Subject: Tool-changer demonstration cells for a training customer

Hello,

We are an integrator. One customer, a group of technical training centres, wants the same robot tool-changer cell in all its halls: a six-axis arm on a floor track that takes its own tools from a rack and works at a table. We expect 30 cells a year.

The trainees should see three tools: an electric gripper, an air gripper and an air-driven deburring tool. The table needs three workpieces and three free places to move them to, at a working height between 0.85 and 1.1 m. The arm must carry 12 kg at its flange, counting everything fitted beyond it. A move along the whole track should take 2 s at most.

Trainees will also strip and rebuild the arm. We therefore need drawings and spares for all of its structure. Catalogue parts are fine for the rest.

A tool must never fall, even if air and power fail together. It must not be possible to release one anywhere but in the rack. After an emergency stop, a gripped part must stay gripped.

The cell stands indoors on an area of 2.8 x 2.8 m, not counting the arm's own sweep, which we fence. The floors are up to 10 mm out of level across that area, and they limit the cell to 1,300 kg. We supply the control cabinet, with seven 200 V three-phase servo drivers, 24 V and the safety relay. Each hall has air at 6 bar.

We are aiming at 110,000 euros a cell without the cabinet. You build special machines and buy in your castings, so please keep first tooling under 40,000 euros for the whole cell, and plan for two fitters.

Could you send us a proposal?

Kind regards,
Project office

The designer's answer:

**What the brief asks of the cell**

The hard cases are the farthest tool in the rack, 12 kg on a stretched arm, and a tool hanging with no air. I take the 12 kg as centred 180 mm beyond the flange.

**Design decisions**

1. **We build the arm.** A ready-made arm would be less work, but its maker would not release the structure's drawings. We design the castings and buy motors, reducers, gear sets and bearings.

2. **The track makes the reach.** The arm spans 575 mm from axis 2 to axis 3, then √(645² + 210²) = 678 mm to the wrist centre, 1,253 mm in all. From one fixed spot midway between the rack and the farthest table place, the front nest would need 1,402 mm. A longer arm would load axis 2 more. With 1,100 mm of travel, the same nest needs 1,214 mm.

3. **The front table row is served at a lean.** With the gripper upright, even the nearest front place needs 1,254 mm, just out of reach. Leaning it 20° toward the track brings this to about 1,080 mm, and the outermost place to 1,170 mm. The front pins are turned a quarter, so that the lean is about the jaws' axis.

4. **Axis torques.** The arm's masses are estimates.
   - Axis 2: 12 kg at 1.54 m gives 181 N m. The arm's 61 kg beyond the axis, centred about 0.67 m out, add 400 N m. The motor gives 10 N m x 121 x 0.8 = 968 N m.
   - Axis 3: the load at 0.96 m gives 113 N m and the arm about 119 N m. Available: 4 x 126 x 0.8 = 403 N m.
   - Axes 4 and 5: 12 x 9.81 x 0.285 = 34 N m against 64 N m.
   - Axis 6: a load 50 mm off centre needs 6 N m against 45 N m.
   - Axis 1 carries no weight about its vertical axis. Its reducer is rated at 490 N m for acceleration.

   Three motor sizes serve all seven axes, which keeps the spares few.

5. **Joints hold by friction and are clocked by pins.** Twelve M10 screws at 30 kN on a 62 mm radius hold 12 x 30 x 0.062 x 0.15 = 3.3 kN m at axis 2, above its 2.4 kN m peak. A pilot centres each carrier. A diamond pin, relieved toward the pilot, sets its angle without fighting it, so a rebuilt joint returns to its zero marks.

6. **Hollow castings come from printed sand moulds.** Metal dies for the arm would use up the tooling money, and welded aluminium would lose its temper at the joints. Printed moulds need no pattern and no draft, and they allow closed arms with 6 to 8 mm walls. The material is A356-T6, with 2.5 mm of stock on machined faces.

7. **An aluminium track.** The 45 mm carriage plate weighs 84 kg in aluminium. In steel it would weigh 244 kg and take the cell past 1,300 kg. The beam is an extrusion: a welded box would need its rail pads, tread ribs and screw ports added, and here the die forms them. The rails stand on the beam's sides, under the tread plates' edges. The stretched arm's tipping moment of about 0.7 kN m, over rails about 400 mm apart, puts about 1.75 kN on each side, shared by two size 35 blocks.

8. **Rack and pinion drive.** One pinion turn moves the carriage 240 mm, so 1 m/s needs 250 rpm, or 2,500 rpm at the motor through 10:1. Accelerating about 300 kg at 2 m/s² takes 600 N, and 2,500 N is available. The extended gearbox shaft has a bearing just above the pinion. The drive shifts 1 mm to set backlash.

9. **Balls and a wedge hold the tool.** An electromagnet would drop it when power fails. A piston pulling directly gives only 1,178 N (50 mm bore, 6 bar) and lets go without air. Here the piston drives a cam that spreads eight 10 mm balls under a 45° ring.
   - A 10° taper multiplies the force. After friction I estimate 2,800 N of clamping, still to be tested.
   - Over the 64 mm half width, that resists 179 N m. The static load is about 13 N m.
   - Without air, the balls can back down only to a cylindrical land, where they cannot push the cam. A spring of about 20 N keeps the cam down.
   - Each ball carries about 500 N, so spigot, cam and ring are hardened and ground 16MnCr5. The bodies are 7075.

10. **Release only in the rack.** The unlock coil is fed through three nest switches in series, so every tool must lie in its nest. The valve springs back to "locked". Nest pins with tapered tips catch about 2 mm of misplacement.

11. **Lines pass through the hollow axes.** An outside hose would wrap round axis 6, which turns 360° each way. The tool lines pass through the hollow elbow, forearm and 50 mm flange bore. In axis 1, 170° over 0.7 m is 243° a metre, within the lines' 360°. At axis 4 the leads of the two wrist motors have only about 0.3 m for 190°, or some 630° a metre, which exceeds that; they count as wear parts, and their life is to be tested. The controller therefore keeps axis 4 within ±100°, or 333° a metre, with the 0.3 m to be measured on the first arm; axis 5 bends both ways, so no tool direction is lost. At axis 6 a full turn needs 1 m of line, so the lines must twist freely inside their conduit; this is to be tested.

12. **A light workpiece.** Changer and electric gripper take about 11.3 kg. A solid sample block would weigh nearly 2 kg, so it is hollowed to about 0.67 kg.

**Making, at 30 cells a year**

- Tray frame: sawn S235 tube, 80 x 80 x 5, welded and painted. Skirts are laser-cut.
- Cabinets: routed MDF on beech battens, cheaper than sheet-metal cabinets and light enough for the floor.
- Tool rack: sawn 45 mm profile with milled nests.
- Beam: extruded 6063, with rail and rack seats milled in one set-up.
- Arm castings: both reducer seats of the lower arm are bored in one set-up. So are the carrier and motor pilots of axes 2 and 3.
- Changer halves, fingers and parking plates: milled aluminium.
- Spigot, cam, locking rings, guide pins and bushes: turned with grinding stock, case hardened, ground.
- Elbow cover and pinion guard: laser-sintered PA12, with no mould to pay for.
- Bought: servomotors with brakes, reducers, hypoid and bevel sets, bearings, rails, energy chain, valves, grippers and spindle.

**Assembly and service**

1. Weld the frame; fit its nine levelling feet and the skirts.
2. Build the track on the bench, bolt it down through its hollow levelling screws, then add carriage, drive and chain.
3. Fit deck, cabinets, table top and rack.
4. Build the arm upward from the base. The diamond pins that clock the carriers of axes 1 to 3 are pressed in on the bench, so their pressing force does not pass through a reducer.
5. Build the wrist aside and fix it with four M8 screws.
6. Fit the changer, couple the electric gripper and park the other two tools.

The motors of axes 1 to 3 come out with their gears on the shaft. Each takes its axis's only brake with it, so the arm could drop on whoever strips it. Axes 2 and 3 each need a bolt-on locking strut, fitted before the motor is loosened and worked out for at least 621 and 244 N m, which allows for an arm a tenth heavier. Where they bolt to the castings, and in which pose of the arm, is still to be settled. The rooms of the reducers and of the hypoid and bevel sets have a grease nipple and an outlet plug. The cabinet backs unscrew.

**Check against the brief**

- 12 kg at the flange: to be tested. The motors' torques suffice to hold it, but the strength and life of the wrist gear sets are unproven and must be worked out with their makers before release, and there is no reserve when the electric gripper holds a block: 11.3 + 0.67 = 11.97 kg, both estimates. If they weigh more than 12 kg, the fingers must be lightened.
- Three tools, six places: provided. All places lie within the arm's span; joint angles at the outer ones are to be tested.
- Table height: met, 960 mm against 850 to 1,100 mm.
- Full track move in 2 s: met by calculation, 1.1 + 0.5 = 1.6 s.
- Area: met, about 2.55 x 2.39 m of the 2.8 x 2.8 m allowed. At the left end of travel the chain's bend overhangs the tray by about 140 mm, so the fence must clear it.
- 1,300 kg: estimated at 1,150 kg; to be weighed. The arm may come out a tenth heavier than its planned 130 kg.
- Floor 10 mm out of level: met by the feet, which keep full thread in their bosses: 25 mm stands above each, and 10 mm of levelling leaves 15 mm.
- Drawings and spares: missed. The arm's structure has them, except for its fixed stops and locking struts, which are still to be designed.
- No falling tool: to be tested. Without air the joint may open by about 0.3 mm, and the pneumatic collision sensor above the electric gripper goes slack; its maker must confirm that it still carries the gripper then.
- Release only in the rack: missed, and the switches are still to be tested. The aluminium parking plates shorten the inductive switches' range, and the gap is 0.5 mm; if that is too much, each plate needs a steel target. One switch stuck closed, or metal laid on the empty nest, would allow a release elsewhere, so a second, independent check is still to be designed. With one tool missing, no change is possible.
- Part held after a stop: to be tested. The electric gripper has a brake and the air gripper closes by springs.
- 110,000 euros and 40,000 euros of tooling: not costed. Printed moulds, MDF and sintered covers serve both. The beam's die is the tooling item to watch. Both sums need quotes before release.
- Two fitters: to be tested on the first cell.
- Your supplies: the seven 200 V motors take one driver each, but we still have to ask for the drivers' ratings. Air at 6 bar isn't shown to be enough: the spindle is rated at that pressure, so the losses on the way to it have to be worked out.

Other trade-offs:

- The controller must keep axis 3 within -190 to 85°, axis 4 within ±100° and axis 5 within ±130°, and bar some axis 6 angles when axis 5 is bent past 100°. The arm has only pads for optional stops. After a rebuild, a wrong zero could carry it past its limits, towards someone teaching it. Axes 1 to 3 need fixed stops as standard, their strength to be worked out from the arm's top speed, its mass with the 12 kg load, and the motors' peak torque.
- Axis 5 also turns motor 6, so the two axes cannot always run at full speed together.
- The track motor's 6,000 N peak would put 229 N m on a 220 N m gearbox, so its driver is limited to 5,700 N, or 218 N m.

The model below still lacks the locking struts, the fixed stops and the second check against releasing a tool outside the rack. I won't release it for building until all three are in.

design.py (build123d, millimetres) builds the pieces and their assembly, and ends with product, the parts list, where each made piece names the folder of its shop programs. Part 1 of 6:

FILE: design.py
"""Tool-changer demonstration cell: a six-axis hollow-wrist arm on a floor track, with ball-lock changer, three tools, rack and table."""

import math
from bisect import bisect
from collections import defaultdict, namedtuple
from contextlib import contextmanager
from functools import cache, wraps
from itertools import accumulate

from build123d import *


# ---------------------------------------------------------------- sizes
# Tray and frame
TRAY_X0, TRAY_X1, TRAY_Y0, TRAY_Y1 = -2240, 160, -45, 2335
TRAY_X, TRAY_Y = (TRAY_X0 + TRAY_X1) / 2, (TRAY_Y0 + TRAY_Y1) / 2
TRAY_L, TRAY_W = TRAY_X1 - TRAY_X0, TRAY_Y1 - TRAY_Y0
RIM, SKIRT_Z0, SKIRT_T, SKIRT_LAP = 250, 5, 3, 55
TUBE, TUBE_WALL, TUBE_R, FRAME_TOP = 80, 5, 8, 205  # welded frame under the deck
LONG_TUBE, CROSS_TUBE = TRAY_L - 4 * SKIRT_T - 2 * TUBE, TRAY_W - 2 * SKIRT_T - 2 * TUBE
POST_Z0, CORNER_SCREW_Z, CORNER_SCREW_IN = 10, (30, 190), 32
CROSS_X = [TRAY_X + k * 1000 for k in (-1, 0, 1)]
FOOT_Y = [TRAY_Y + k * 1030 for k in (-1, 0, 1)]
DECK_TOP, DECK_Y1, DECK_SCREW_Y = 230, 1100, (200, 830)
# Cabinets and fixtures
TABLE_TOP, TOP_T, TOP_REBATE, PANEL_T, BATTEN = 960, 22, 3, 18, 40
TABLE_X0, TABLE_L, STAND_X0, STAND_L, CABINET_W = -1275, 1275, -1930, 585, 1030
PANEL_H = TABLE_TOP - TOP_T + TOP_REBATE - DECK_TOP
STATION_X, FREE_PIN_Y, SAMPLE_Y = [-628 + k * 352 for k in (-1, 0, 1)], 298, 720
SAMPLE_PINS = ((23, 45), (-23, -45))
FREE_PINS = tuple((-y, x) for x, y in SAMPLE_PINS)  # the front stations take the same block, turned a quarter
UPRIGHT_X, UPRIGHT_Y, UPRIGHT = (-1118, -860), 310, (26, 180, 72)
# Tool rack
PROFILE, SLOT_DEPTH, CORE_HOLE = 45, 13.5, 5
RACK_X, RACK_Y, RACK_L, RACK_CROSS, RACK_POST, MARKER_POST = -1648, 545, 950, 198, 267, 590
RACK_TOP = TABLE_TOP + 2 * PROFILE + RACK_POST
GUSSET, GUSSET_T, GUSSET_HOLE = 88, 7, 45
NEST_Y, NEST_REACH, NEST_T, NEST_PIN_X = [640 + k * 277 for k in (-1, 0, 1)], 115, 26, 84
# Track
TRACK_Y, BEAM_L, BEAM_W, BEAM_H, BEAM_Z = 1625, 2340, 370, 180, 245
FOOT_PLATE, FOOT_PLATE_TAIL, LEVELLER_Y = (270, 860, 30), 50, 355
END_PLATE, END_PLATE_Z, BUFFER_Y, BUFFER_Z, BUFFER_L = (25, 472, 315), 215, 124, 500, 100
TREAD_TOP, TREAD_W, TREAD_T, TREAD_LIP, TREAD_PANELS, TREAD_RIB_Y = 470, 450, 3, 33, 4, 120
RAIL_Z, RAIL_W, RAIL_H, RAIL_PITCH, GUIDE_H = 392, 34, 29, 80, 48  # size 35 profile rail
RACK_Z, RACK_BACK, GEAR_RACK_X, GEAR_RACK_L, TRACK_TEETH = 325, 193, 380, 1500, 24
TRACK_MODULE, TRACK_HELIX, RACK_FACE, GEAR_RACK_H, RACK_HOLE_UP, RACK_HOLE_PITCH = 3, 19.528, 29, 26, 9, 125  # standard helical rack; its height is to the pitch line
PINION_R, MESH_PLAY = TRACK_MODULE * TRACK_TEETH / 2 / math.cos(math.radians(TRACK_HELIX)), 0.1
CARRIAGE_X0, CARRIAGE_X1, CARRIAGE_Y0, CARRIAGE_Y1, CARRIAGE_Z, CARRIAGE_T = -1330, -335, 1340, 2035, 477, 45
CARRIAGE_TOP = CARRIAGE_Z + CARRIAGE_T
CHEEK_X, CHEEK_L, CHEEK_T, GUIDE_PITCH = -960, 700, 30, 560
GEARBOX_X, ADAPTER, ADAPTER_T, GEARBOX_AXIS, GEARBOX_SNOUT = -450, 190, 55, 95, 268
GEARBOX_Y = TRACK_Y + RACK_BACK + GEAR_RACK_H + MESH_PLAY + PINION_R
MAST_X, MAST_Y, MAST_W, MAST_D, MAST_TOP, MAST_REACH, MAST_PLATE_T = -690, 1970, 80, 40, 1035, 360, 8
TROUGH_Y0, TROUGH_H, TROUGH_T, TROUGH_SCREW_Y = 2125, 52, 2, 2140
CHAIN_Y, CHAIN_W, CHAIN_H, CHAIN_PITCH, CHAIN_X, CHAIN_STOPS = 2232, 150, 96, 170, -1146, (-1, 30)
CHAIN_TURNS = [0] * 3 + [180 / 7] * 7 + [0] * 3  # at each pin, from the trough up
TRACK_RANGE = (-760, 340)
ROBOT_X, BASE_Z = -1081, 648
J2_OUT, J2_UP, LOWER_ARM, ELBOW_OFFSET, FOREARM_L, WRIST_L = 150, 450, 575, 210, 645, 105
J2_POSE, J3_POSE = -21, 31
J5_POSE = 90 - J2_POSE - J3_POSE
CELL_LIMITS = dict(j3=(-190, 85), j4=(-100, 100), j5=(-130, 130))  # the controller's limits inside the bare arm's ranges: forearm against lower arm; twist of the wrist motors' leads; tool against forearm, and the conduit's slack
J6_KEEP_OUT = {100: (75, 150), 110: (-10, 170), -100: (-75, -10), -110: (-150, 30)}  # past that angle of axis 5 the controller keeps axis 6 out of this sector, where the changer's modules would meet the wrist
STOCK = 2.5  # machining stock on castings; at 30 a year the hollow ones are poured in printed sand moulds, which need no draft
# Arm: base and turret
BASE_FOOT, BASE_SOLE, BASE_BOLTS, BASE_PAD, BASE_TOP, BASE_BACK, PLATE_T = 340, 14, 290, 26, 231, -300, 5
DRUM_Z, DRUM_R, DRUM_END, J1_MOTOR_Y = 118, 118, -300, -118
TURRET_Z, TURRET_FLOOR, TURRET_WALL, J2_MOTOR_Y, J2_MOTOR_TURN = 254, 304, -55, -10, 35
# Arm: lower arm and elbow
J2_FACE, J3_FACE, ELBOW_WALL, J3_MOTOR_Y, J3_MOTOR_TURN = -96, -88, -64, -25, 90
ARM_ROWS = [(-120, -120, 120, 112, 152), (5, -120, 120, 112, 158), (70, -106, 108, 113, 168), (150, -80, 92, 114, 182), (260, -54, 84, 114, 190),
            (380, -50, 84, 114, 190), (470, -60, 86, 114, 178), (535, -80, 88, 114, 162), (572, -88, 88, 114, 154), (663, -88, 88, 114, 150)]
ELBOW_ROWS = [(-112, -104, 104, -100, 104, 2.2), (-60, -110, 107, -108, 114, 2.4), (40, -110, 107, -112, 116, 2.4), (107, -110, 107, -110, 110, 2)]
ELBOW_FRONT, ELBOW_BACK, ELBOW_SIDE, ELBOW_NECK = 105, -110, 108, 92
COVER_FOOT = [(92, -120), (92, 0), (55, 48), (-30, 68), (-92, 60), (-92, -120)]
COVER_CROWN, COVER_H = [(50, -138), (58, -90), (52, 48), (10, 56), (-24, 46), (-46, -126)], 128
# Arm: forearm and wrist
FOREARM_BACK, FOREARM_FRONT, WRIST_PLATE_T, GEAR_ROOM = 132, 420, 12, 16
FOREARM_ROWS = [(129, -100, 100, -100, 100, 2), (170, -101, 100, -100, 100, 2), (240, -116, 98, -99, 100, 2.4), (305, -132, 95, -97, 102, 2.8), (370, -141, 90, -95, 102, 3.1), (423, -145, 80, -92, 96, 3.2)]
WRIST_ROWS = [(450, -141, -42, -64, 64, 4), (500, -140, -66, -63, 63, 4), (550, -138, -79, -64, 64, 4), (610, -130, -81, -72, 72, 4)]
SPUR_MODULE, SPUR_PINION, SPUR_WHEEL, SPUR_FACE, SPUR_BORE = 1, 25, 45, 10, 12
SPUR_CENTRES = SPUR_MODULE * (SPUR_PINION + SPUR_WHEEL) / 2
J4_SHAFT, J4_GEAR_ANGLE, WRIST_SHAFT_Y, WRIST_SHAFT_Z, WRIST_GEAR_ANGLE = (39, -20), 217, -112, 26, 16
J5_WALL, J5_LID, J6_SIDE, J6_TOP, J6_SPLIT, J6_CAP_T = -78, -134, 60, 26, 82, 18
SHORT_CARTRIDGE, SHIM = 32, 0.5  # shims are picked from 0.3 to 0.7 to set each mesh
RATIO = dict(track=10, j1=35, j1_bevel=3, j2=121, j3=126, hypoid=40, j6_hypoid=24, j6_bevel=1.25)
# Changer, from its mating face
CHANGER_AF, ROBOT_HALF_T, TOOL_HALF_T, ADAPTER_H, PARK_T, SPACER_T = 128, 50, 42, 25, 20, 19
CHANGER_PCD, GUIDE_PIN_R, GUIDE_PIN_ANGLES = 92, 50, (150, 330)
BALLS, BALL_D, BALL_Z, SPIGOT_D, CAM_D, CYLINDER_D, STROKE, TAKE_UP = 8, 10, -18, 44, 30, 50, 9, 2
CAM_TIP_R, CAM_LAND_R, CAM_TAPER_Z, CAM_TAPER_L = 11.8, 14.3, -19.1, 4
AIR_FACE, LOCK_FACE, SENSOR_FACE, MODULE_FACE, SIGNAL_FACE = 270, 30, 90, 210, 150
MODULE, MODULE_GAP, SIGNAL_MODULE = (70, 56, 40), 2, (42, 26, 26)
TOOL_TOP = -TOOL_HALF_T - PARK_T - SPACER_T
GRIPPER_TOP, GRIPPER_H, JAW_OUT, JAW_STROKE, SMALL_GRIPPER_TOP = -157, 96, 98, 25, -140

Motor = namedtuple("Motor", "af flange pcd screw pilot length cap shaft nose plug plug_turn lead_turn")
LARGE, MEDIUM, SMALL = Motor(150, 14, 170, 8, 100, 195, 45, 24, 50, 28, 0, 90), Motor(100, 10, 116, 6, 70, 170, 38, 16, 35, 22, 180, -90), Motor(60, 8, 72, 5, 50, 90, 22, 12, 25, 9, 90, 90)
# Cycloidal reducers, from the case's seat; z runs toward the carrier's face. Catalogue sizes
Reducer = namedtuple("Reducer", "flange thick body back carrier face bore pcd")
J1_REDUCER, J2_REDUCER, J3_REDUCER = Reducer(250, 19, 200, -46, 164, 23, 70, 228), Reducer(222, 20, 188, -28, 150, 46, 38, 205), Reducer(170, 14, 140, -23, 112, 29, 30, 155)
PILOT_DEPTH, J1_PILOT = 5, 80  # each carrier is centred in its casting

# Metric screws: pitch, clearance hole, counterbore, head, key
METRIC = {3: (0.5, 3.4, 6.5, 5.5, 2.5), 4: (0.7, 4.5, 8, 7, 3), 5: (0.8, 5.5, 9.5, 8.5, 4), 6: (1, 6.6, 11, 10, 5), 8: (1.25, 9, 14, 13, 6), 10: (1.5, 11, 17.5, 16, 8), 12: (1.75, 13.5, 20, 18, 10), 16: (2, 17.5, 26, 24, 14)}
CAP, BUTTON, SUNK, HEX, WOOD = "ISO4762", "ISO7380", "ISO10642", "ISO4017", "WOOD"

# ---------------------------------------------------------------- places
HERE, ADD, CUT = Location(), Mode.ADD, Mode.SUBTRACT


def facing(*turn):
    """Places whose z points one way: PX along +x, NY along -y, and so on."""
    return lambda x=0, y=0, z=0: Pos(x, y, z) * Rot(*turn)


PX, NX, PY, NY, PZ, NZ = facing(0, 90, 0), facing(0, -90, 0), facing(-90, 0, 0), facing(90, 0, 0), facing(0, 0, 0), facing(180, 0, 0)


def spin(angle):
    return Rot(0, 0, angle)


def lift(z):
    return Pos(0, 0, z)


def polar(radius, angle):
    return radius * math.cos(math.radians(angle)), radius * math.sin(math.radians(angle))


def circle_of(at, pcd, count, start=0):
    return [at * Pos(*polar(pcd / 2, start + k * 360 / count)) for k in range(count)]


def grid_of(at, xs, ys):
    return [at * Pos(x, y) for x in xs for y in ys]


def radial(at, radius, angle, z=0):
    """A place on a cylinder about at's z, looking outward."""
    return at * spin(angle) * PX(radius, 0, z)


def along(a, b):
    return Plane(a, z_dir=Vector(b) - Vector(a)).location


def both(v):
    return -v, v


def octagon(af, cut=None):
    """A square af across, whose corners are cut to that width across the diagonal."""
    a = af / 2
    b = (cut or af) / math.sqrt(2) - a
    return [(a, -b), (a, b), (b, a), (-b, a), (-a, b), (-a, -b), (-b, -a), (b, -a)]


BASE = Pos(ROBOT_X, TRACK_Y, BASE_Z) * spin(-90)
ARM_ON_TURRET = Pos(J2_OUT, 0, J2_UP) * Rot(0, J2_POSE, 0)
ELBOW_ON_ARM = lift(LOWER_ARM) * Rot(0, J3_POSE, 0)
ARM = BASE * ARM_ON_TURRET
ELBOW = ARM * ELBOW_ON_ARM
FOREARM = ELBOW * lift(ELBOW_OFFSET)
HAND_ON_FOREARM = Pos(FOREARM_L, 0, 0) * Rot(0, J5_POSE, 0)
HAND = FOREARM * HAND_ON_FOREARM
CHANGER = HAND * NX(WRIST_L + ADAPTER_H + ROBOT_HALF_T) * spin(90)
NESTS = [Pos(RACK_X - NEST_REACH, y, RACK_TOP) * spin(-90) for y in NEST_Y]

# ---------------------------------------------------------------- features
Hole = namedtuple("Hole", "kind at d depth through pitch", defaults=(False, 0))  # drill, tap, ream, counterbore, countersink; undercut, chamfer
Seat = namedtuple("Seat", "at d depth inner above fit")  # a milled round face or bore
Turned = namedtuple("Turned", "profile grooves")
FEATURES, PIECES, _cuts = {}, {}, []
LEAD_IN = 0.5
EDGE_BREAK, CAST_BREAK = 0.5, 1.5  # on cut steel that a hand meets; what machining leaves of a cast chamfer


def piece(**facts):
    """Lists a piece under its function's name, and keeps its holes, seats and turned outline for the shop."""
    def listed(make):
        @cache
        @wraps(make)
        def once():
            start = len(_cuts)
            part = make()
            FEATURES[once.name] = _cuts[start:]
            del _cuts[start:]
            return part
        once.name = make.__name__[5:].replace("_", " ").capitalize()
        PIECES[once.name] = facts if "bought" in facts else dict(folder=make.__name__[5:], **facts)
        return once
    return listed


def made(material, finish, **more):
    return piece(material=material, finish=finish, **more)


def bought(name, finish, grams=None, material="steel", **more):
    return piece(bought=name, finish=finish, material=material, **({"grams": grams} if grams else {}), **more)


def rod(d, z0, z1, at=HERE, mode=ADD):
    with Locations(*[p * lift((z0 + z1) / 2) for p in (at if isinstance(at, list) else [at])]):
        Cylinder(d / 2, abs(z1 - z0), mode=mode)


def prism(points, z0, z1, r=0, at=HERE, mode=ADD):
    """Extrudes an outline; r rounds every corner, and a third number in a point rounds that one."""
    with BuildSketch() as outline:
        with BuildLine():
            Polyline(*[p[:2] for p in points], close=True)
        make_face()
        for x, y, *own in points:
            if radius := own[0] if own else r:
                fillet(outline.vertices().sort_by_distance((x, y, 0))[0], radius)
    add([Solid.extrude(lift(z0) * outline.face(), (0, 0, z1 - z0)).moved(p) for p in (at if isinstance(at, list) else [at])], mode=mode)


def block(x0, x1, y0, y1, z0, z1, r=0, at=HERE, mode=ADD):
    prism([(x0, y0), (x1, y0), (x1, y1), (x0, y1)], z0, z1, r, at, mode)


def slab(length, width, z0, z1, r=0, at=HERE, mode=ADD):
    block(*both(length / 2), *both(width / 2), z0, z1, r, at, mode)


def revolved(profile, at=HERE, mode=ADD):
    """Revolves (radius, z) points about z; a third number rounds that corner."""
    with BuildSketch() as half:
        with BuildLine():
            Polyline(*[p[:2] for p in profile], close=True)
        make_face()
        for r, z, *own in profile:
            if own:
                fillet(half.vertices().sort_by_distance((r, z, 0))[0], own[0])
    add([Solid.revolve(Plane.XZ * half.face(), 360, Axis.Z).moved(p) for p in (at if isinstance(at, list) else [at])], mode=mode)


def ring(outer, inner, z0, z1, at=HERE, mode=ADD):
    revolved([(inner / 2, z0), (outer / 2, z0), (outer / 2, z1), (inner / 2, z1)], at, mode)


def turned(profile, grooves=()):
    """A lathe piece: (radius, z) points, where a third number chamfers that corner; grooves are (from radius, to radius, z0, z1)."""
    points = []
    for k, (r, z, *chamfer_by) in enumerate(profile):
        for other in (profile[k - 1], profile[(k + 1) % len(profile)]) if chamfer_by else ():
            step = chamfer_by[0] / math.dist((r, z), other[:2])
            points.append((r + (other[0] - r) * step, z + (other[1] - z) * step))
        points += [] if chamfer_by else [(r, z)]
    revolved(points)
    for r0, r1, z0, z1 in grooves:
        ring(2 * max(r0, r1), 2 * min(r0, r1), z0, z1, mode=CUT)
    _cuts.append(Turned(points, grooves))


def drill(places, d, depth, through=False, kind="drill"):
    rod(d, -depth, 0, list(places), CUT)
    _cuts.extend(Hole(kind, at, d, depth, through) for at in places)


def ream(places, d, depth, through=False):
    """A reamed hole; a blind one has the drill's run-out below it."""
    drill(places, d, depth, through, "ream")
    if not through:
        rod(round(d - 0.2, 1), -depth - 1, 0, list(places), CUT)


def thread(places, d, depth, through=False, pitch=None):
    pitch = pitch or METRIC[d][0]
    rod(d, -depth, 0, list(places), CUT)
    if not through:
        rod(d - pitch, -depth - 2 * pitch, 0, list(places), CUT)
    _cuts.extend(Hole("tap", at, d, depth, through, pitch) for at in places)


def seat(places, d, depth=0, inner=0, above=0, fit=False):
    """A milled round face or bore, from above the place down to depth below it; a fit has a lead-in."""
    places = places if isinstance(places, list) else [places]
    mouth = [(d / 2, -LEAD_IN), (d / 2 + LEAD_IN, 0)] if fit else [(d / 2, above)]
    revolved([(inner / 2, -depth), (d / 2, -depth), *mouth, (inner / 2, above)], places, CUT)
    _cuts.extend(Seat(at, d, depth, inner, above, fit) for at in places)


def faced(places, d, inner=0):
    seat(places, d, inner=inner, above=STOCK + 1)


def lead_in(at, d):
    """The chamfer at the far end of a bore."""
    revolved([(0, -LEAD_IN), (d / 2, -LEAD_IN), (d / 2 + LEAD_IN, 0), (0, 0)], at, CUT)
    _cuts.append(Hole("chamfer", at, d, LEAD_IN))


def break_edges(part, axis):
    """Chamfers the outlines of the two end faces along the axis."""
    faces = part.faces().filter_by(axis).sort_by(axis)
    chamfer([edge for end in (faces[0], faces[-1]) for edge in end.outer_wire().edges()], EDGE_BREAK)


def grease_ways(places, depth):
    """M8x1 for a nipple or plug, and the way on into the gear room."""
    thread(places, 8, 8, pitch=1)
    drill(places, 6, depth, True)


def zero_marks(*places):
    """Each axis has a mark on both its links; they line up at its zero, for mastering."""
    drill(places, 3, 2)


class Screws(namedtuple("Screws", "d length grip places sunk kind", defaults=(0, CAP))):
    """Like screws: each place is where a head bears, grip is what the shank passes before its thread, sunk is the counterbore's depth."""

    def on(self, *frames):
        return self._replace(places=[frame * at for frame in frames for at in self.places])

    def seen_from(self, frame):
        return self.on(frame.inverse())

    def mouths(self):
        return [at * lift(-self.grip) for at in self.places]


def clear(screws, skip=0, depth=None, counterbore=None):
    """Clearance holes for the screws; skip is what they have passed before this piece, depth what they pass of it."""
    d = screws.d
    wide = d + 0.5 if screws.kind == WOOD else METRIC[d][1]
    if screws.sunk and not skip:
        drill([at * lift(screws.sunk) for at in screws.places], counterbore or METRIC[d][2], screws.sunk, kind="counterbore")
    drill([at * lift(-skip) for at in screws.places], wide, depth or screws.grip - skip, True)
    if screws.kind in (SUNK, WOOD) and not skip:
        head = d * (2.24 if screws.kind == SUNK else 2)
        revolved([(0, 0), (head / 2, 0), (0, -head / 2)], list(screws.places), CUT)
        _cuts.extend(Hole("countersink", at, head, head / 2) for at in screws.places)


def tap(screws, through=0):
    """The screws' threads, blind, or through a wall of that thickness."""
    thread(screws.mouths(), screws.d, through or screws.length - screws.grip + math.ceil(1.5 * METRIC[screws.d][0]), bool(through))


def folded(points, t, r, z0, z1, at=HERE):
    """Sheet bent at right angles along z: the points run along its outside, with the metal on their left."""
    ways = [(Vector(b) - Vector(a)).normalized() for a, b in zip(points, points[1:])]
    left = [Vector(-w.Y, w.X) * t for w in ways]
    turns = [0, *[a.cross(b).Z for a, b in zip(ways, ways[1:])], 0]
    shifts = [left[0], *[a + b for a, b in zip(left, left[1:])], left[-1]]
    right_side = [(*p, (r + t * (turn > 0)) * bool(turn)) for p, turn in zip(points, turns)]
    left_side = [(p[0] + s.X, p[1] + s.Y, (r + t * (turn < 0)) * bool(turn)) for p, s, turn in zip(points, shifts, turns)]
    prism(right_side + left_side[::-1], z0, z1, at=at)


# Sculpted bodies are lofts through rows (x, y0, y1, z0, z1, fullness, height of the widest line)
def section(x, y0, y1, z0, z1, n, mid):
    y, half, edges = (y0 + y1) / 2, (y1 - y0) / 2, []
    for high, power in zip((z1 - mid, z0 - mid), n):
        turns = [k * math.pi / 400 for k in range(401)]
        rise = [abs(math.sin(t)) ** (2 / power) if 0 < k < 400 else 0 for k, t in enumerate(turns)]
        fine = [Vector(x, y + half * math.copysign(abs(math.cos(t)) ** (2 / power), math.cos(t)), mid + high * r) for t, r in zip(turns, rise)]
        run = [0, *accumulate((b - a).length for a, b in zip(fine, fine[1:]))]
        spots = [(bisect(run, s := run[-1] * k / 12) - 1, s) for k in range(1, 12)]
        points = [fine[0], *(fine[i] + (fine[i + 1] - fine[i]) * ((s - run[i]) / (run[i + 1] - run[i])) for i, s in spots), fine[-1]]
        ways = [Vector(0, 0, way * high).normalized() * (run[-1] / 12) for way in (1, -1)]
        edges.append(Edge.make_spline(points, ways, parameters=list(range(13)), scale=False))
    return Wire(edges)


def barrel_end(row, depth):
    """Rows that close an end as a barrel about z."""
    x, y0, y1, z0, z1, n, mid = row
    y, out = (y0 + y1) / 2, []
    for f in (0.12, 0.2, 0.3, 0.4, 0.5, 0.6, 0.7, 0.8, 0.87, 0.93, 0.97, 0.99, 1):
        fz = 1 - (1 - f) ** 4 * 0.8
        out.append((x + depth * (1 - math.sqrt(1 - f * f)), y + (y0 - y) * f, y + (y1 - y) * f, mid + (z0 - mid) * fz, mid + (z1 - mid) * fz, n, mid))
    return out


def even(rows, count):
    """Rows at even steps, on curves that pass through the given ones without overshoot."""
    flat = [(*r[:5], *(r[5] if isinstance(r[5], tuple) else (r[5], r[5])), r[6]) for r in rows]
    steps = [math.hypot(b[0] - a[0], max(abs(v - u) for u, v in zip(a[1:5], b[1:5]))) for a, b in zip(flat, flat[1:])]
    rates = [[(v - u) / h for u, v in zip(a, b)] for a, b, h in zip(flat, flat[1:], steps)]
    slopes = [rates[0], *([2 * p * q / (p + q) if p * q > 0 else 0 for p, q in zip(a, b)] for a, b in zip(rates, rates[1:])), rates[-1]]
    out = []
    for i in range(count):
        s, k = i * sum(steps) / (count - 1), 0
        while k < len(steps) - 1 and s > steps[k]:
            s, k = s - steps[k], k + 1
        t, h = s / steps[k], steps[k]
        r = [(1 + 2 * t) * (1 - t) ** 2 * a + t * (1 - t) ** 2 * h * p + t * t * (3 - 2 * t) * b + t * t * (t - 1) * h * q for a, b, p, q in zip(flat[k], flat[k + 1], slopes[k], slopes[k + 1])]
        out.append((*r[:5], (r[5], r[6]), r[7]))
    return out


def sculpt(rows, wall=0, start=0, end=0, span=None, count=12, at=Plane.XY, mode=ADD):
    """Lofts the rows, or with a wall the room inside them; start and end close it with barrels, span cuts it to a length."""
    rows = [(r[0], r[1] + wall, r[2] - wall, r[3] + wall, r[4] - wall, r[5], r[6] if len(r) > 6 else (r[3] + r[4]) / 2) for r in rows]
    if start:
        rows = barrel_end((rows[0][0] + wall, *rows[0][1:]), start - wall) + rows[1:]
    if end:
        rows = rows[:-1] + barrel_end((rows[-1][0] - wall, *rows[-1][1:]), wall - end)[::-1]
    solid = Solid.make_loft([at * section(*r) for r in even(rows, count)])
    if span:
        solid &= at * Solid.make_box(span[1] - span[0], 1000, 1000, Plane((span[0], -500, -500)))
    add(solid, mode=mode)


# ---------------------------------------------------------------- standard parts
STEEL, ZINC, ALU, BLACK, DARK = "steel", "zinc steel", "aluminium", "black paint", "#3a3b3e paint"
YELLOW, RED, BLUE, BRONZE = "#f7c800 paint", "#d8232a plastic", "#1d3a8a paint", "#b09a76 paint"
ANODISED, RUBBER, POLYMER = "black anodised", "black rubber", "black plastic"
AL6061, AL7075, AL6063, A356, S235, CASE_STEEL = "aluminium 6061-T6", "aluminium 7075-T6", "aluminium 6063-T6", "aluminium A356", "mild steel S235", "case-hardening steel 16MnCr5"


def hexagon(af):
    return [polar(af / math.sqrt(3), 60 * k) for k in range(6)]


def screw_name(kind, d, length):
    return {CAP: "Screw M", BUTTON: "Button screw M", SUNK: "Countersunk screw M", HEX: "Bolt M", WOOD: "Wood screw "}[kind] + f"{d}x{length}"


@cache
def make_screw(kind, d, length):
    *_, head, key = METRIC[d]
    r, tip = d / 2, min(0.12 * d, 0.6)
    shank = [(0, -length), (0.15, -length), (r, 1.2 * d - length)] if kind == WOOD else [(0, -length), (r - tip, -length), (r, tip - length)]
    top = {CAP: [(r, 0), (head / 2, 0), (head / 2, 0.9 * d), (0.45 * head, d), (0, d)], HEX: [(r, 0), (0, 0)], WOOD: [(r, -r), (d, 0), (0, 0)], SUNK: [(r, -0.62 * d), (1.12 * d, 0), (0, 0)],
           BUTTON: [(r, 0), (0.875 * d, 0), (0.875 * d, 0.08 * d), (0.7 * d, 0.35 * d), (0.36 * d, 0.55 * d), (0, 0.55 * d)]}[kind]
    with BuildPart() as part:
        revolved(shank + top)
        if kind == HEX:
            prism(hexagon(1.5 * d), 0, 0.625 * d)
        elif kind != WOOD:
            prism(hexagon(key if kind == CAP else 0.6 * d), top[-1][1] - 0.4 * d, top[-1][1], mode=CUT)
    return part.part


def sleeve(outer, inner, z0, z1):
    with BuildPart() as part:
        ring(outer, inner, z0, z1)
    return part.part


def o_ring(bore, cord):
    with BuildPart() as part:
        Torus((bore + cord) / 2, cord / 2)
    return part.part


def dowel(d, length):
    with BuildPart() as part:
        turned([(0, 0), (d / 2, 0, d / 10), (d / 2, length, d / 10), (0, length)])
    return part.part


@piece(bought="ISO4032 M16")
def make_anchor_nut():
    with BuildPart() as part:
        prism(hexagon(24), 0, 14.8)
        rod(16, 0, 14.8, mode=CUT)
    return part.part


EARTH_SCREW = Screws(5, 8, 1.5, [lift(1.5)])


LIMITER_L, LIMITER_FLANGE = 7, 1


@bought("flanged compression limiter M5, 5.3 x 7 x 7, flange 11 x 1", ZINC)
def make_limiter():  # takes a screw's preload past a plastic part
    with BuildPart() as part:
        revolved([(2.65, 0), (5.5, 0), (5.5, -LIMITER_FLANGE), (3.5, -LIMITER_FLANGE), (3.5, -LIMITER_L), (2.65, -LIMITER_L)])
    return part.part


def limiter_holes(screws):
    rod(11.6, -LIMITER_FLANGE, screws.sunk, screws.places, CUT)
    rod(7.4, -LIMITER_L, 0, screws.places, CUT)


@bought("earth terminal M5 for 6 mm2, with toothed washer", "tin", 4, "copper")
def make_earth_lug():  # on bare metal
    with BuildPart() as part:
        rod(10, 0, 1.5)
        block(-3, 3, 0, 12, 0, 1.5)
        rod(6, 9, 18, PY(z=3))
        clear(EARTH_SCREW)
    return part.part


@piece(bought="ISO2338 4x10")
def make_dowel():
    return dowel(4, 10)


@piece(bought="ISO2338 6x60")
def make_tool_dowel():
    return dowel(6, 60)


GREASE_THREAD = [dict(male=True, d=8, pitch=1, **{"from": [0, 0, 0], "to": [0, 0, -6]})]


@bought("grease nipple DIN 71412 A, M8x1 taper", ZINC, 5, threads=GREASE_THREAD)
def make_grease_nipple():
    with BuildPart() as part:
        revolved([(0, -6), (4, -6), (4, 2), (2.4, 2), (2.4, 7), (3.25, 8.5), (2.2, 11), (0, 11)])
        prism(hexagon(9), 1, 4)
    return part.part


@bought("screw plug with hexagon socket, M8x1 taper", ZINC, 3, threads=GREASE_THREAD)
def make_grease_plug():  # comes out while its room is greased
    with BuildPart() as part:
        turned([(0, -6), (4, -6, 0.5), (4, 2, 0.5), (0, 2)])
        prism(hexagon(4), -2, 2, mode=CUT)
    return part.part


PINION_BEARING, PINION_BEARING_W = "angular-contact ball bearing 7201 B, 12 x 32 x 10, 40 degrees", 10  # in pairs, back to back


@bought(PINION_BEARING, STEEL, 12)
def make_pinion_bearing_inner():
    return sleeve(20.1, 12, 0, PINION_BEARING_W)


@bought(PINION_BEARING, STEEL, 24)
def make_pinion_bearing_outer():
    return sleeve(32, 20.3, 0, PINION_BEARING_W)


NEEDLE_W = 16


@bought("drawn-cup needle roller bearing HK 1816, 18 x 24 x 16", STEEL, 18)
def make_needle_bearing():
    return sleeve(24, 18.04, 0, NEEDLE_W)


CROSS_BEARING, CROSS_BEARING_W = "tapered roller bearing 32004 X, 20 x 42 x 15", 15  # a pair, back to back; static rating 27 kN


@bought(CROSS_BEARING, STEEL, 62)
def make_cross_bearing_inner():
    return sleeve(31.4, 20, 0, CROSS_BEARING_W)


@bought(CROSS_BEARING, STEEL, 36)
def make_cross_bearing_outer():
    return sleeve(42, 31.6, 0, CROSS_BEARING_W)


TRACK_BEARING, TRACK_BEARING_W = "deep-groove ball bearing 6008-2RS, 40 x 68 x 15", 15


@bought(TRACK_BEARING, STEEL, 65)
def make_track_bearing_inner():
    return sleeve(50.4, 40, 0, TRACK_BEARING_W)


@bought(TRACK_BEARING, STEEL, 130)
def make_track_bearing_outer():
    return sleeve(68, 50.6, 0, TRACK_BEARING_W)


# ---------------------------------------------------------------- tray, cabinets and fixtures
TUBE_Z = FRAME_TOP - TUBE / 2
CROSS_TUBES = [Pos(x, TRAY_Y, TUBE_Z) for x in CROSS_X]
TRAY_SIDES = [Pos(TRAY_X, TRAY_Y) * spin(a) for a in (0, 180)]
POST_X, POST_Y = (LONG_TUBE + TUBE) / 2, (CROSS_TUBE + TUBE) / 2
CORNER_Y = TRAY_W / 2 - CORNER_SCREW_IN
SKIRT_SCREWS = Screws(5, 12, 2 * SKIRT_T, [PX(TRAY_L / 2, y, z) for y in both(CORNER_Y) for z in CORNER_SCREW_Z], kind=BUTTON)
DECK_SCREWS = Screws(5, 30, DECK_TOP - FRAME_TOP, [PZ(0, y - TRAY_Y, DECK_TOP - TUBE_Z) for y in DECK_SCREW_Y], kind=SUNK)
LEVELLER_H = 48  # above the foot plate
SLEEVE_D, SLEEVE_WALL, FOOT_BOSS_D, FOOT_BOSS_T = 24, 3, 60, 16
ANCHOR_BOLTS = Screws(16, 190, BEAM_Z + LEVELLER_H - FRAME_TOP + TUBE, [PZ(0, TRACK_Y - TRAY_Y + y, BEAM_Z + LEVELLER_H - TUBE_Z) for y in both(LEVELLER_Y)], kind=HEX)
TROUGH_SCREWS = Screws(5, 55, RIM + TROUGH_T - FRAME_TOP, [PZ(0, TROUGH_SCREW_Y - TRAY_Y, RIM + TROUGH_T - TUBE_Z)])


def tube(width, height, wall, r, z0, z1, at=HERE):
    slab(width, height, z0, z1, r, at)
    slab(width - 2 * wall, height - 2 * wall, z0, z1, r - wall, at, CUT)


@made(S235, BLACK)
def make_long_tube():
    with BuildPart() as part:
        tube(TUBE, TUBE, TUBE_WALL, TUBE_R, *both(LONG_TUBE / 2), PX())
    return part.part


@made(S235, BLACK)
def make_cross_tube():
    with BuildPart() as part:
        tube(TUBE, TUBE, TUBE_WALL, TUBE_R, *both(CROSS_TUBE / 2), PY())
        drill([NZ(0, y - TRAY_Y, -TUBE / 2) for y in FOOT_Y], METRIC[16][1], TUBE_WALL, True)
        tap(DECK_SCREWS, TUBE_WALL)
        tap(TROUGH_SCREWS, TUBE_WALL)
        drill([at * lift(TUBE) for at in ANCHOR_BOLTS.mouths()], SLEEVE_D + 0.1, TUBE, True)
    return part.part


@made(S235, BLACK)
def make_anchor_sleeve():  # keeps an anchor bolt from crushing the tube
    return sleeve(SLEEVE_D, SLEEVE_D - 2 * SLEEVE_WALL, 0, TUBE)


@made(S235, BLACK)
def make_foot_boss():  # gives a levelling foot its thread
    with BuildPart() as part:
        rod(FOOT_BOSS_D, -FOOT_BOSS_T, 0)
        thread([HERE], 16, FOOT_BOSS_T, True)
    return part.part


@made(S235, BLACK)
def make_corner_post():
    with BuildPart() as part:
        tube(TUBE, TUBE, TUBE_WALL, TUBE_R, POST_Z0, FRAME_TOP)
        thread([PX(TUBE / 2, y, z) for y in both(CORNER_Y - POST_Y) for z in CORNER_SCREW_Z], SKIRT_SCREWS.d, TUBE_WALL, True)  # both rows, so that one post serves all corners
    return part.part


@bought("levelling foot 80 x M16x130 with lock nut", ZINC, 520, threads=[dict(male=True, d=16, pitch=2, **{"from": [0, 0, 30], "to": [0, 0, 150]})])
def make_levelling_foot():
    under = FRAME_TOP - TUBE - FOOT_BOSS_T
    with BuildPart() as part:
        revolved([(0, 0), (40, 0), (40, 8), (14, 22), (8, 22), (8, 150), (0, 150)])
        prism(hexagon(24), under - 13, under)
    return part.part


FRONT_SKIRT = [(SKIRT_T - TRAY_L / 2, SKIRT_LAP - TRAY_W / 2), (SKIRT_T - TRAY_L / 2, -TRAY_W / 2), (TRAY_L / 2 - SKIRT_T, -TRAY_W / 2), (TRAY_L / 2 - SKIRT_T, SKIRT_LAP - TRAY_W / 2)]


@made(S235, BLACK)
def make_front_skirt():
    with BuildPart() as part:
        folded(FRONT_SKIRT, SKIRT_T, SKIRT_T, SKIRT_Z0, RIM)
        break_edges(part, Axis.Z)
        laps = SKIRT_SCREWS.on(HERE, spin(180))
        clear(laps._replace(places=[at for at in laps.places if at.position.Y < 0]), SKIRT_T)
    return part.part


@made(S235, BLACK)
def make_side_skirt():
    with BuildPart() as part:
        block(-RIM, -SKIRT_Z0, *both(TRAY_W / 2), -SKIRT_T, 0, 2, PX(TRAY_L / 2))
        break_edges(part, Axis.X)
        clear(SKIRT_SCREWS, depth=SKIRT_T)
    return part.part


TABLE, STAND = Pos(TABLE_X0 + TABLE_L / 2, CABINET_W / 2), Pos(STAND_X0 + STAND_L / 2, CABINET_W / 2)
BATTEN_IN = PANEL_T + BATTEN / 2
BATTENS = [at for centre, length in ((TABLE, TABLE_L), (STAND, STAND_L)) for at in grid_of(centre * lift(DECK_TOP), both(length / 2 - BATTEN_IN), both(CABINET_W / 2 - BATTEN_IN))]
BATTEN_SCREW = Screws(6, 70, DECK_TOP - FRAME_TOP, [NZ(z=FRAME_TOP - DECK_TOP)], kind=WOOD)
BACK_SCREW_Z = both(250)


def back_screws(length):
    return Screws(4, 40, PANEL_T, grid_of(NZ(), both(length / 2 - BATTEN_IN), BACK_SCREW_Z), kind=WOOD)


@made("MDF", "#2b2b2d paint")
def make_deck():
    gap = SKIRT_T + 1
    with BuildPart() as part:
        block(TRAY_X0 + SKIRT_T + gap, TRAY_X1 - SKIRT_T - gap, TRAY_Y0 + gap, DECK_Y1, FRAME_TOP, DECK_TOP, 6)
        clear(DECK_SCREWS.on(*CROSS_TUBES))
        clear(BATTEN_SCREW.on(*BATTENS))
    return part.part


@made("beech", "beech")
def make_batten():  # inner frame of the cabinets
    with BuildPart() as part:
        slab(BATTEN, BATTEN, 0, PANEL_H - TOP_REBATE)
        drill(BATTEN_SCREW.mouths(), 4.2, BATTEN_SCREW.length - BATTEN_SCREW.grip + 2)
        drill([PY(0, BATTEN / 2, PANEL_H / 2 + z) for z in BACK_SCREW_Z], 2.8, 24)
    return part.part


def cabinet_front(length, screwed=False):
    with BuildPart() as part:
        slab(length, PANEL_H - 2 * screwed, 0, PANEL_T)
        slab(2 * PANEL_T, PANEL_H, PANEL_T / 2, PANEL_T, at=grid_of(HERE, both(length / 2), [0]), mode=CUT)  # rebates for the sides
        if screwed:
            clear(back_screws(length))
    return part.part


@made("MDF", "white paint")
def make_table_front():
    return cabinet_front(TABLE_L)


@made("MDF", "white paint")
def make_stand_front():
    return cabinet_front(STAND_L)


@made("MDF", "white paint")
def make_table_back():  # comes off, to reach the screws under the top
    return cabinet_front(TABLE_L, True)


@made("MDF", "white paint")
def make_stand_back():
    return cabinet_front(STAND_L, True)


@made("MDF", "white paint")
def make_cabinet_side():
    with BuildPart() as part:
        slab(CABINET_W - PANEL_T, PANEL_H, 0, PANEL_T)
    return part.part


def cabinet_top(length):
    slab(length, CABINET_W, TOP_REBATE - TOP_T, 0)
    slab(length - 2 * PANEL_T, CABINET_W - 2 * PANEL_T, -TOP_T, 0)  # drops between the panels


TABLE_PINS = [Pos(x + dx, y + dy, TABLE_TOP) for y, pair in ((FREE_PIN_Y, FREE_PINS), (SAMPLE_Y, SAMPLE_PINS)) for x in STATION_X for dx, dy in pair]
UPRIGHTS = [Pos(x, UPRIGHT_Y, TABLE_TOP) for x in UPRIGHT_X]
UPRIGHT_SCREWS = Screws(6, 35, TOP_T, [NZ(0, y, -TOP_T) for y in both(60)])
RACK = Pos(RACK_X, RACK_Y, TABLE_TOP)
RACK_RAIL_X, RACK_END_Y = (RACK_CROSS + PROFILE) / 2, (RACK_L - PROFILE) / 2
RACK_SCREWS = Screws(6, 30, TOP_T, [NZ(x, y, -TOP_T) for x in both(RACK_RAIL_X) for y in both(350)])


@made("MDF", "#2b2b2d paint")
def make_table_top():
    own = (TABLE * lift(TABLE_TOP)).inverse()
    with BuildPart() as part:
        cabinet_top(TABLE_L)
        drill([own * at for at in TABLE_PINS], 8, TOP_T, True)
        clear(UPRIGHT_SCREWS.on(*UPRIGHTS).on(own))
    return part.part


@made("MDF", "#2b2b2d paint")
def make_stand_top():
    with BuildPart() as part:
        cabinet_top(STAND_L)
        clear(RACK_SCREWS.on(RACK).seen_from(STAND * lift(TABLE_TOP)))
    return part.part


@made("stainless steel 303", "stainless steel")
def make_locating_pin():
    with BuildPart() as part:
        turned([(0, -18), (3.98, -18, 0.8), (3.98, 0), (6, 0), (6, 18), (2.5, 28), (0, 28)])
    return part.part


@made(AL6061, ANODISED)
def make_upright_plate():
    with BuildPart() as part:
        slab(*UPRIGHT[:2], 0, UPRIGHT[2], 3)
        tap(UPRIGHT_SCREWS)
    return part.part


SAMPLE, JAW_SLOT_DEPTH, SAMPLE_ROOF = (190, 70, 44, 76), 8, 5


@made(AL6061, ALU)
def make_sample_block():
    """The housing of a parallel gripper, as a workpiece."""
    length, width, step, height = SAMPLE
    quarter = [(width / 2, 45, 0), (width / 2 - 10, length / 2, 5)]
    half = [(x, -y, r) for x, y, r in quarter[::-1]] + quarter
    with BuildPart() as part:
        prism(half + [(-x, -y, r) for x, y, r in half], 0, step)
        slab(width - 10, 124, step, height - 8, 4)
        slab(width - 10, 24, height - 8, height, 4, grid_of(HERE, [0], both(50)))
        for a in (0, 180):
            prism([(-8, -6, 0), (8, -6, 0), (8, 14, 0), (17, 14), (17, 30), (-17, 30), (-17, 14), (-8, 14, 0)], -JAW_SLOT_DEPTH, 0, 3.5, spin(a) * NY(y=-length / 2), CUT)  # jaw slot
            drill([spin(a) * PX(width / 2, y, 32) for y in both(36)], 9, 6, kind="counterbore")
        chamber, ways = [(14, 56), (14, 34, 2), (26, 34), (26, -56)], [(14, 85), (14, 34, 2), (30, 34), (30, -45), (22, -85)]  # for piston and jaws, clear of the pin holes
        for side, top in ((chamber, height - 8 - SAMPLE_ROOF), (ways, step - SAMPLE_ROOF)):
            prism(side + [(-x, -y, *r) for x, y, *r in side], 0, top, 8.5, mode=CUT)
        slab(20, length, height - 16, height, mode=CUT)
        seat(lift(height - 8), 36, SAMPLE_ROOF + 1, above=8)
        drill(grid_of(lift(height), both(21), both(50)), 6.6, 14)
        drill([NZ(x, y) for x, y in SAMPLE_PINS], 12.2, 29)
    return part.part


# ---------------------------------------------------------------- tool rack
def profile_outline():
    """45 x 45 profile with four 10 mm slots."""
    a = PROFILE / 2
    half = [(a - SLOT_DEPTH, 5.5), (a - 7.5, 10), (a - 4, 10), (a - 4, 5.2), (a, 5.2), (a, a - 1.5)]
    side = [(x, -y) for x, y in half[::-1]] + half
    return [(x * c - y * s, x * s + y * c) for c, s in ((1, 0), (0, 1), (-1, 0), (0, -1)) for x, y in side]


CORE_SCREW = Screws(6, 45, PROFILE - SLOT_DEPTH, [PZ(z=PROFILE / 2 - SLOT_DEPTH)])  # its head lies on a slot's floor


def rack_profile(length, tapped=(), crossed=()):
    with BuildPart() as part:
        prism(profile_outline(), *both(length / 2))
        rod(CORE_HOLE, *both(length / 2), mode=CUT)
        for end in tapped:
            thread([end * lift(length / 2)], 6, 18)
        for z in crossed:
            clear(CORE_SCREW.on(PX(z=z)), depth=PROFILE - 2 * SLOT_DEPTH)
    return part.part


@made(AL6063, ALU)
def make_rack_rail():
    return rack_profile(RACK_L, crossed=both(RACK_END_Y))


@made(AL6063, ALU)
def make_rack_cross():
    return rack_profile(RACK_CROSS, (PZ(), NZ()), [0])


@made(AL6063, ALU)
def make_rack_post():
    return rack_profile(RACK_POST, (PZ(), NZ()))


@made(AL6063, ALU)
def make_marker_post():
    return rack_profile(MARKER_POST, [NZ()])


@bought("end cap for 45 x 45 profile, with barbed peg", POLYMER, 8, "PA6")
def make_end_cap():  # the barbs are drawn as a tight peg
    with BuildPart() as part:
        slab(PROFILE, PROFILE, 0, 4, 3)
        rod(CORE_HOLE + 0.08, -9, 0)
    return part.part


@bought("T-slot nut M6 for slot 10", ZINC, 18)
def make_slot_nut():
    half = [(6, -10), (9.3, -7.2), (9.3, -4), (5, -4), (5, -0.5)]
    with BuildPart() as part:
        prism(half + [(-x, z) for x, z in half[::-1]], -10, 10, at=NY())
        thread([lift(-0.5)], 6, 9.5, True)
    return part.part


GUSSET_SCREWS = Screws(6, 16, GUSSET_T, [PZ(GUSSET_HOLE, 0, GUSSET_T), PX(GUSSET_T, 0, GUSSET_HOLE)])


@bought("gusset 88 x 88 for 45 profile", ALU, 210, "aluminium")
def make_gusset():
    with BuildPart() as part:
        prism([(0, 0), (GUSSET, 0), (GUSSET, GUSSET_T), (GUSSET_T, GUSSET), (0, GUSSET)], -21.5, 21.5, at=NY())
        block(GUSSET_T, GUSSET, -17.5, 17.5, GUSSET_T, GUSSET, mode=CUT)
        clear(GUSSET_SCREWS)
    return part.part


NEST_SCREWS = Screws(6, 25, NEST_T - 9, grid_of(lift(NEST_T - 9), both(60), [NEST_REACH]), 9)
NEST_PINS, NEST_SWITCH = grid_of(lift(NEST_T), both(NEST_PIN_X), [0]), Pos(73, -13, NEST_T)


@made(AL6061, ANODISED)
def make_nest():
    mouth, back = 63, NEST_REACH + PROFILE / 2 + 3
    with BuildPart() as part:
        prism([(-102, -30), (-mouth, -30), (-mouth, mouth, 55), (mouth, mouth, 55), (mouth, -30), (102, -30), (102, back, 22), (-102, back, 22)], 0, NEST_T, 10)
        clear(NEST_SCREWS)
        ream(NEST_PINS, 8, 18)
        thread([NEST_SWITCH], 8, NEST_T, True, 1)
    return part.part


NEST_SWITCH_L = 40


@bought("inductive switch M8x1, flush, 24 V 200 mA, normally open, with lock nut", "stainless steel", 20, threads=[dict(male=True, d=8, pitch=1, **{"from": [0, 0, -0.5], "to": [0, 0, -NEST_SWITCH_L]})])
def make_nest_switch():  # closes while a tool's parking plate lies on the nest
    with BuildPart() as part:
        rod(8, -NEST_SWITCH_L, -0.5)
        prism(hexagon(13), -NEST_T - 4, -NEST_T)
    return part.part


@made("stainless steel 303", "stainless steel")
def make_nest_pin():  # set in retaining compound
    with BuildPart() as part:
        turned([(0, -16), (3.985, -16, 0.8), (3.985, 0), (5, 0), (5, 18), (3, 25), (0, 25)])
    return part.part


# ---------------------------------------------------------------- track
BEAM = Pos(TRAY_X, TRACK_Y, BEAM_Z)
BEAM_FLANK, BEAM_SOLE = 14, 16
TRACK_SIDES = [HERE, spin(180)]
RAILS = [side * PY(0, BEAM_W / 2, RAIL_Z - BEAM_Z) for side in TRACK_SIDES]
RAIL_SCREWS = Screws(8, 30, RAIL_H - 12, grid_of(lift(RAIL_H - 12), [k * RAIL_PITCH for k in range(-14, 15)], [0]), 12)
GEAR_RACK = PY(GEAR_RACK_X, RACK_BACK, RACK_Z - BEAM_Z)
GEAR_RACK_SCREWS = Screws(8, 35, RACK_FACE - 9, [NY((k - 5.5) * RACK_HOLE_PITCH, 9 - RACK_FACE / 2, RACK_HOLE_UP) for k in range(12)], 9)
SEAT_STOCK, LEDGE, RACK_SHELF = 2, (4, 8), (19, 20)  # how far ledge and shelf stand out
LEDGE_Z, RACK_SHELF_Z = RAIL_Z - RAIL_W / 2 - BEAM_Z, RACK_Z - RACK_FACE / 2 - BEAM_Z

BEAM_SEATS = [(-1, BEAM_W / 2, LEDGE_Z, BEAM_H), (1, BEAM_W / 2, LEDGE_Z, BEAM_H), (1, RACK_BACK, RACK_SHELF_Z, RACK_SHELF_Z + RACK_FACE)]  # side, wall, floor, top
DATUM_Z, DATUM_D = 417, 8  # a pin through cheek and beam finds the track's zero
FOOT_PLATES = [Pos(x - TRAY_X, 0) for x in CROSS_X]
FOOT_PLATE_SCREWS = Screws(12, 45, FOOT_PLATE[2], grid_of(NZ(z=-FOOT_PLATE[2]), both(90), both(140)))
MARKER = (50, 450)  # on the end foot plate, behind the carriage's path
MARKER_SCREW = Screws(6, 45, FOOT_PLATE[2], [NZ(*MARKER, -FOOT_PLATE[2])])
FOOT_EARTH = Pos(80, 400)  # on the middle foot plate
END_PORTS = [(s * y, z) for s in (-1, 1) for y, z in ((103, 95), (82, 24))]
END_SCREWS = Screws(12, 50, END_PLATE[0], [PX(BEAM_L / 2 + END_PLATE[0], y, z) for y, z in END_PORTS], kind=SUNK)
BUFFERS = [NX(BEAM_L / 2, y, BUFFER_Z - BEAM_Z) for y in both(BUFFER_Y)]
TREAD_L = BEAM_L / TREAD_PANELS
TREADS = [Pos((k + 0.5) * TREAD_L - BEAM_L / 2, 0, TREAD_TOP - BEAM_Z) for k in range(TREAD_PANELS)]
TREAD_PITCH = 45
TREAD_SCREWS = Screws(5, 12, TREAD_T, [PZ(s * 5.5 * TREAD_PITCH, s * TREAD_RIB_Y) for s in (-1, 1)], kind=BUTTON)


@cache
def beam_section():
    """The extrusion: three chambers, four screw ports, two ribs for the tread plates, and pads with stock for the seats of rails and rack."""
    a = BEAM_W / 2
    with BuildSketch() as beam:
        Rectangle(BEAM_W, BEAM_H, align=(Align.CENTER, Align.MIN))
        with Locations((0, BEAM_SOLE)):
            Rectangle(BEAM_W - 2 * BEAM_FLANK, BEAM_H - BEAM_SOLE - 10, align=(Align.CENTER, Align.MIN), mode=CUT)
        for s in (-1, 1):
            Polygon(*[(s * y, z) for y, z in ((72, 8), (84, 8), (131, BEAM_H - 5), (119, BEAM_H - 5))][::s], align=None)
        with Locations(*END_PORTS):
            Rectangle(26, 26)
        with Locations(*[(y, BEAM_H) for y in both(TREAD_RIB_Y)]):
            Rectangle(16, TREAD_TOP - TREAD_T - BEAM_Z - BEAM_H, align=(Align.CENTER, Align.MIN))
        with Locations(*[(y, 106) for y in both(a)]):
            Rectangle(8, 16, mode=CUT)
        for (s, wall, floor, top), (out, thick) in zip(BEAM_SEATS, (LEDGE, LEDGE, RACK_SHELF)):
            pad = [(a - 1, floor - thick), (wall + out, floor - thick), (wall + out, floor + SEAT_STOCK), (wall + SEAT_STOCK, floor + SEAT_STOCK), (wall + SEAT_STOCK, top), (a - 1, top)]
            Polygon(*[(s * y, z) for y, z in pad][::s], align=None)
    return beam.face()


@made(AL6063, ALU)
def make_beam():
    with BuildPart() as part:
        extrude(Plane.YZ * beam_section(), BEAM_L / 2, both=True)
        for s, wall, floor, top in BEAM_SEATS:  # milled in one set-up; rails and rack stand on their floors
            block(*both(BEAM_L / 2), *sorted((s * wall, s * (wall + 30))), floor, top, mode=CUT)
        tap(RAIL_SCREWS.on(*RAILS), BEAM_FLANK)
        tap(GEAR_RACK_SCREWS.on(GEAR_RACK), RACK_SHELF[1])
        ream([PY(CHEEK_X - TRAY_X, BEAM_W / 2, DATUM_Z - BEAM_Z)], DATUM_D, 10)
        tap(FOOT_PLATE_SCREWS.on(*FOOT_PLATES), BEAM_SOLE)
        tap(END_SCREWS.on(*TRACK_SIDES))
        tap(TREAD_SCREWS.on(*TREADS))
    return part.part


@made(S235, BLACK)
def make_foot_plate():
    length, width, t = FOOT_PLATE
    with BuildPart() as part:
        block(*both(length / 2), -width / 2, width / 2 + FOOT_PLATE_TAIL, -t, 0, 4)
        break_edges(part, Axis.Z)
        clear(FOOT_PLATE_SCREWS)
        clear(MARKER_SCREW)
        tap(EARTH_SCREW.on(FOOT_EARTH))
        thread(grid_of(HERE, [0], both(LEVELLER_Y)), 24, t, True, 1.5)
    return part.part


@bought("hollow levelling screw M24x1.5 with lock nut", ZINC, 420, threads=[dict(male=True, d=24, pitch=1.5, **{"from": [0, 0, 0], "to": [0, 0, FRAME_TOP - BEAM_Z]})])
def make_leveller():
    with BuildPart() as part:
        rod(24, FRAME_TOP - BEAM_Z, LEVELLER_H)
        prism(hexagon(55), 0, 14)
        prism(hexagon(36), 20, LEVELLER_H - 4)
        rod(17, FRAME_TOP - BEAM_Z, LEVELLER_H, mode=CUT)
    return part.part


@made(S235, BLACK)
def make_end_plate():
    t, width, height = END_PLATE
    low = END_PLATE_Z - BEAM_Z
    with BuildPart() as part:
        block(-low - height, -low, *both(width / 2), 0, t, 6, PX(BEAM_L / 2))
        break_edges(part, Axis.X)
        clear(END_SCREWS)
        thread(BUFFERS, 10, t, True)
    return part.part


@bought("rubber buffer 54 x 100 with stud M10", RUBBER, 330, "rubber", threads=[dict(male=True, d=10, pitch=1.5, **{"from": [0, 0, 0], "to": [0, 0, -24]})])
def make_buffer():
    with BuildPart() as part:
        revolved([(0, -24), (5, -24), (5, 0), (27, 0), (27, BUFFER_L, 12), (0, BUFFER_L)])
    return part.part


@bought("diamond tread plate 3 mm, cut and folded to size", "#4a4b4e paint")
def make_tread_plate():
    a, lug = TREAD_W / 2, [(-17, 0), (0, -4), (17, 0), (0, 4)]
    with BuildPart() as part:
        folded([(a, -TREAD_LIP), (a, 0), (-a, 0), (-a, -TREAD_LIP)], TREAD_T, TREAD_T, *both(TREAD_L / 2 - 0.25), Plane.YZ.location)
        prism(lug, 0, 1.5, at=[Pos(i * TREAD_PITCH, j * TREAD_PITCH) * spin(45 + 90 * (i + j)) for i in range(-6, 7) for j in range(-4, 5)])
        prism(lug, 0, 1.5, at=[side * NY(i * TREAD_PITCH, -a, -TREAD_LIP / 2 - 2) * spin(45 + 90 * i) for side in TRACK_SIDES for i in range(-6, 7)])
        clear(TREAD_SCREWS)
    return part.part


def rail_outline(play=0):
    a = RAIL_W / 2 + play
    half = [(a, 0), (a, 10), (a - 4, 14), (a - 4, 18), (a, 22), (a, RAIL_H + play)]
    return half + [(-y, z) for y, z in half[::-1]]


@bought("profile rail size 35, 2330 long, holes at 80", STEEL, 14500)
def make_rail():
    with BuildPart() as part:
        prism(rail_outline(), *both(BEAM_L / 2 - 5), at=Plane.YZ.location)
        clear(RAIL_SCREWS)
    return part.part


GUIDE_SCREWS = Screws(8, 40, CHEEK_T, grid_of(lift(GUIDE_H + CHEEK_T), both(25), both(25)))


@bought("guide block for profile rail size 35", STEEL, 1450)
def make_guide_block():
    with BuildPart() as part:
        slab(110, 70, 7, GUIDE_H, 3)
        prism(rail_outline(0.05), -55, 55, at=Plane.YZ.location, mode=CUT)
        tap(GUIDE_SCREWS)
    return part.part


RACK_SET = "helical rack set, module 3, 19.53 degrees: rack 29 x 29 x 1500, pinion of 24 teeth"


@bought(RACK_SET, "blackened steel", 8400)
def make_gear_rack():  # teeth of bought gear sets are drawn as pitch faces
    with BuildPart() as part:
        slab(GEAR_RACK_L, RACK_FACE, 0, GEAR_RACK_H)
        clear(GEAR_RACK_SCREWS)
    return part.part


KEYS = {12: (4, 1.5), 16: (5, 2), 20: (6, 2.5), 24: (8, 3), 32: (10, 3)}  # DIN 6885: shaft; key's width, and how far it stands out


def keyed(d, z0, z1, mode=ADD, play=0.02):
    """A shaft with its parallel key, or the bore for it."""
    width, proud = KEYS[d]
    rod(d + play * (mode == CUT), z0, z1, mode=mode)
    block(0, d / 2 + proud + 0.3 * (mode == CUT), *both(width / 2), z0, z1, mode=mode)


PINION, PINION_HUB = Pos(GEARBOX_X, GEARBOX_Y, RACK_Z), RACK_FACE / 2 + 2.5  # the hub's face clamps the bearing's inner ring


@bought(RACK_SET, "blackened steel", 850)
def make_track_pinion():
    with BuildPart() as part:
        turned([(0, -RACK_FACE / 2), (PINION_R, -RACK_FACE / 2, 1), (PINION_R, RACK_FACE / 2, 1), (24, RACK_FACE / 2), (24, PINION_HUB), (0, PINION_HUB)])
        keyed(32, -RACK_FACE / 2, PINION_HUB, CUT)
    return part.part


PINION_SCREW = Screws(12, 20, 3.5, [NZ(z=-RACK_FACE / 2 - 3)])
HOUSING_TOP, HOUSING_FLANGE, HOUSING_R, HOUSING_FLAT, NECK_D = CARRIAGE_Z - RACK_Z, 22, 44, (28, 47), 50  # the flat: how far from the axis, and where it begins
HOUSING_SCREWS = Screws(10, 90, HOUSING_FLANGE + CARRIAGE_T, [NZ(s * x, y, HOUSING_TOP - HOUSING_FLANGE) for x, y in ((53, -14), (35, 42)) for s in (-1, 1)])
MESH_HOLE = 12  # lets adapter, gearbox and housing shift 1 mm as one, to set the backlash
GUARD_SCREWS = Screws(5, 16, LIMITER_L, [PY(0, HOUSING_R + LIMITER_L, z) for z in (48, 72)])
OILWAY = PX(HOUSING_R + 3, 0, 6)


@bought("wide washer DIN 9021 13 x 37 x 3", ZINC, 22)
def make_pinion_washer():
    return sleeve(37, 13, -RACK_FACE / 2 - 3, -RACK_FACE / 2)
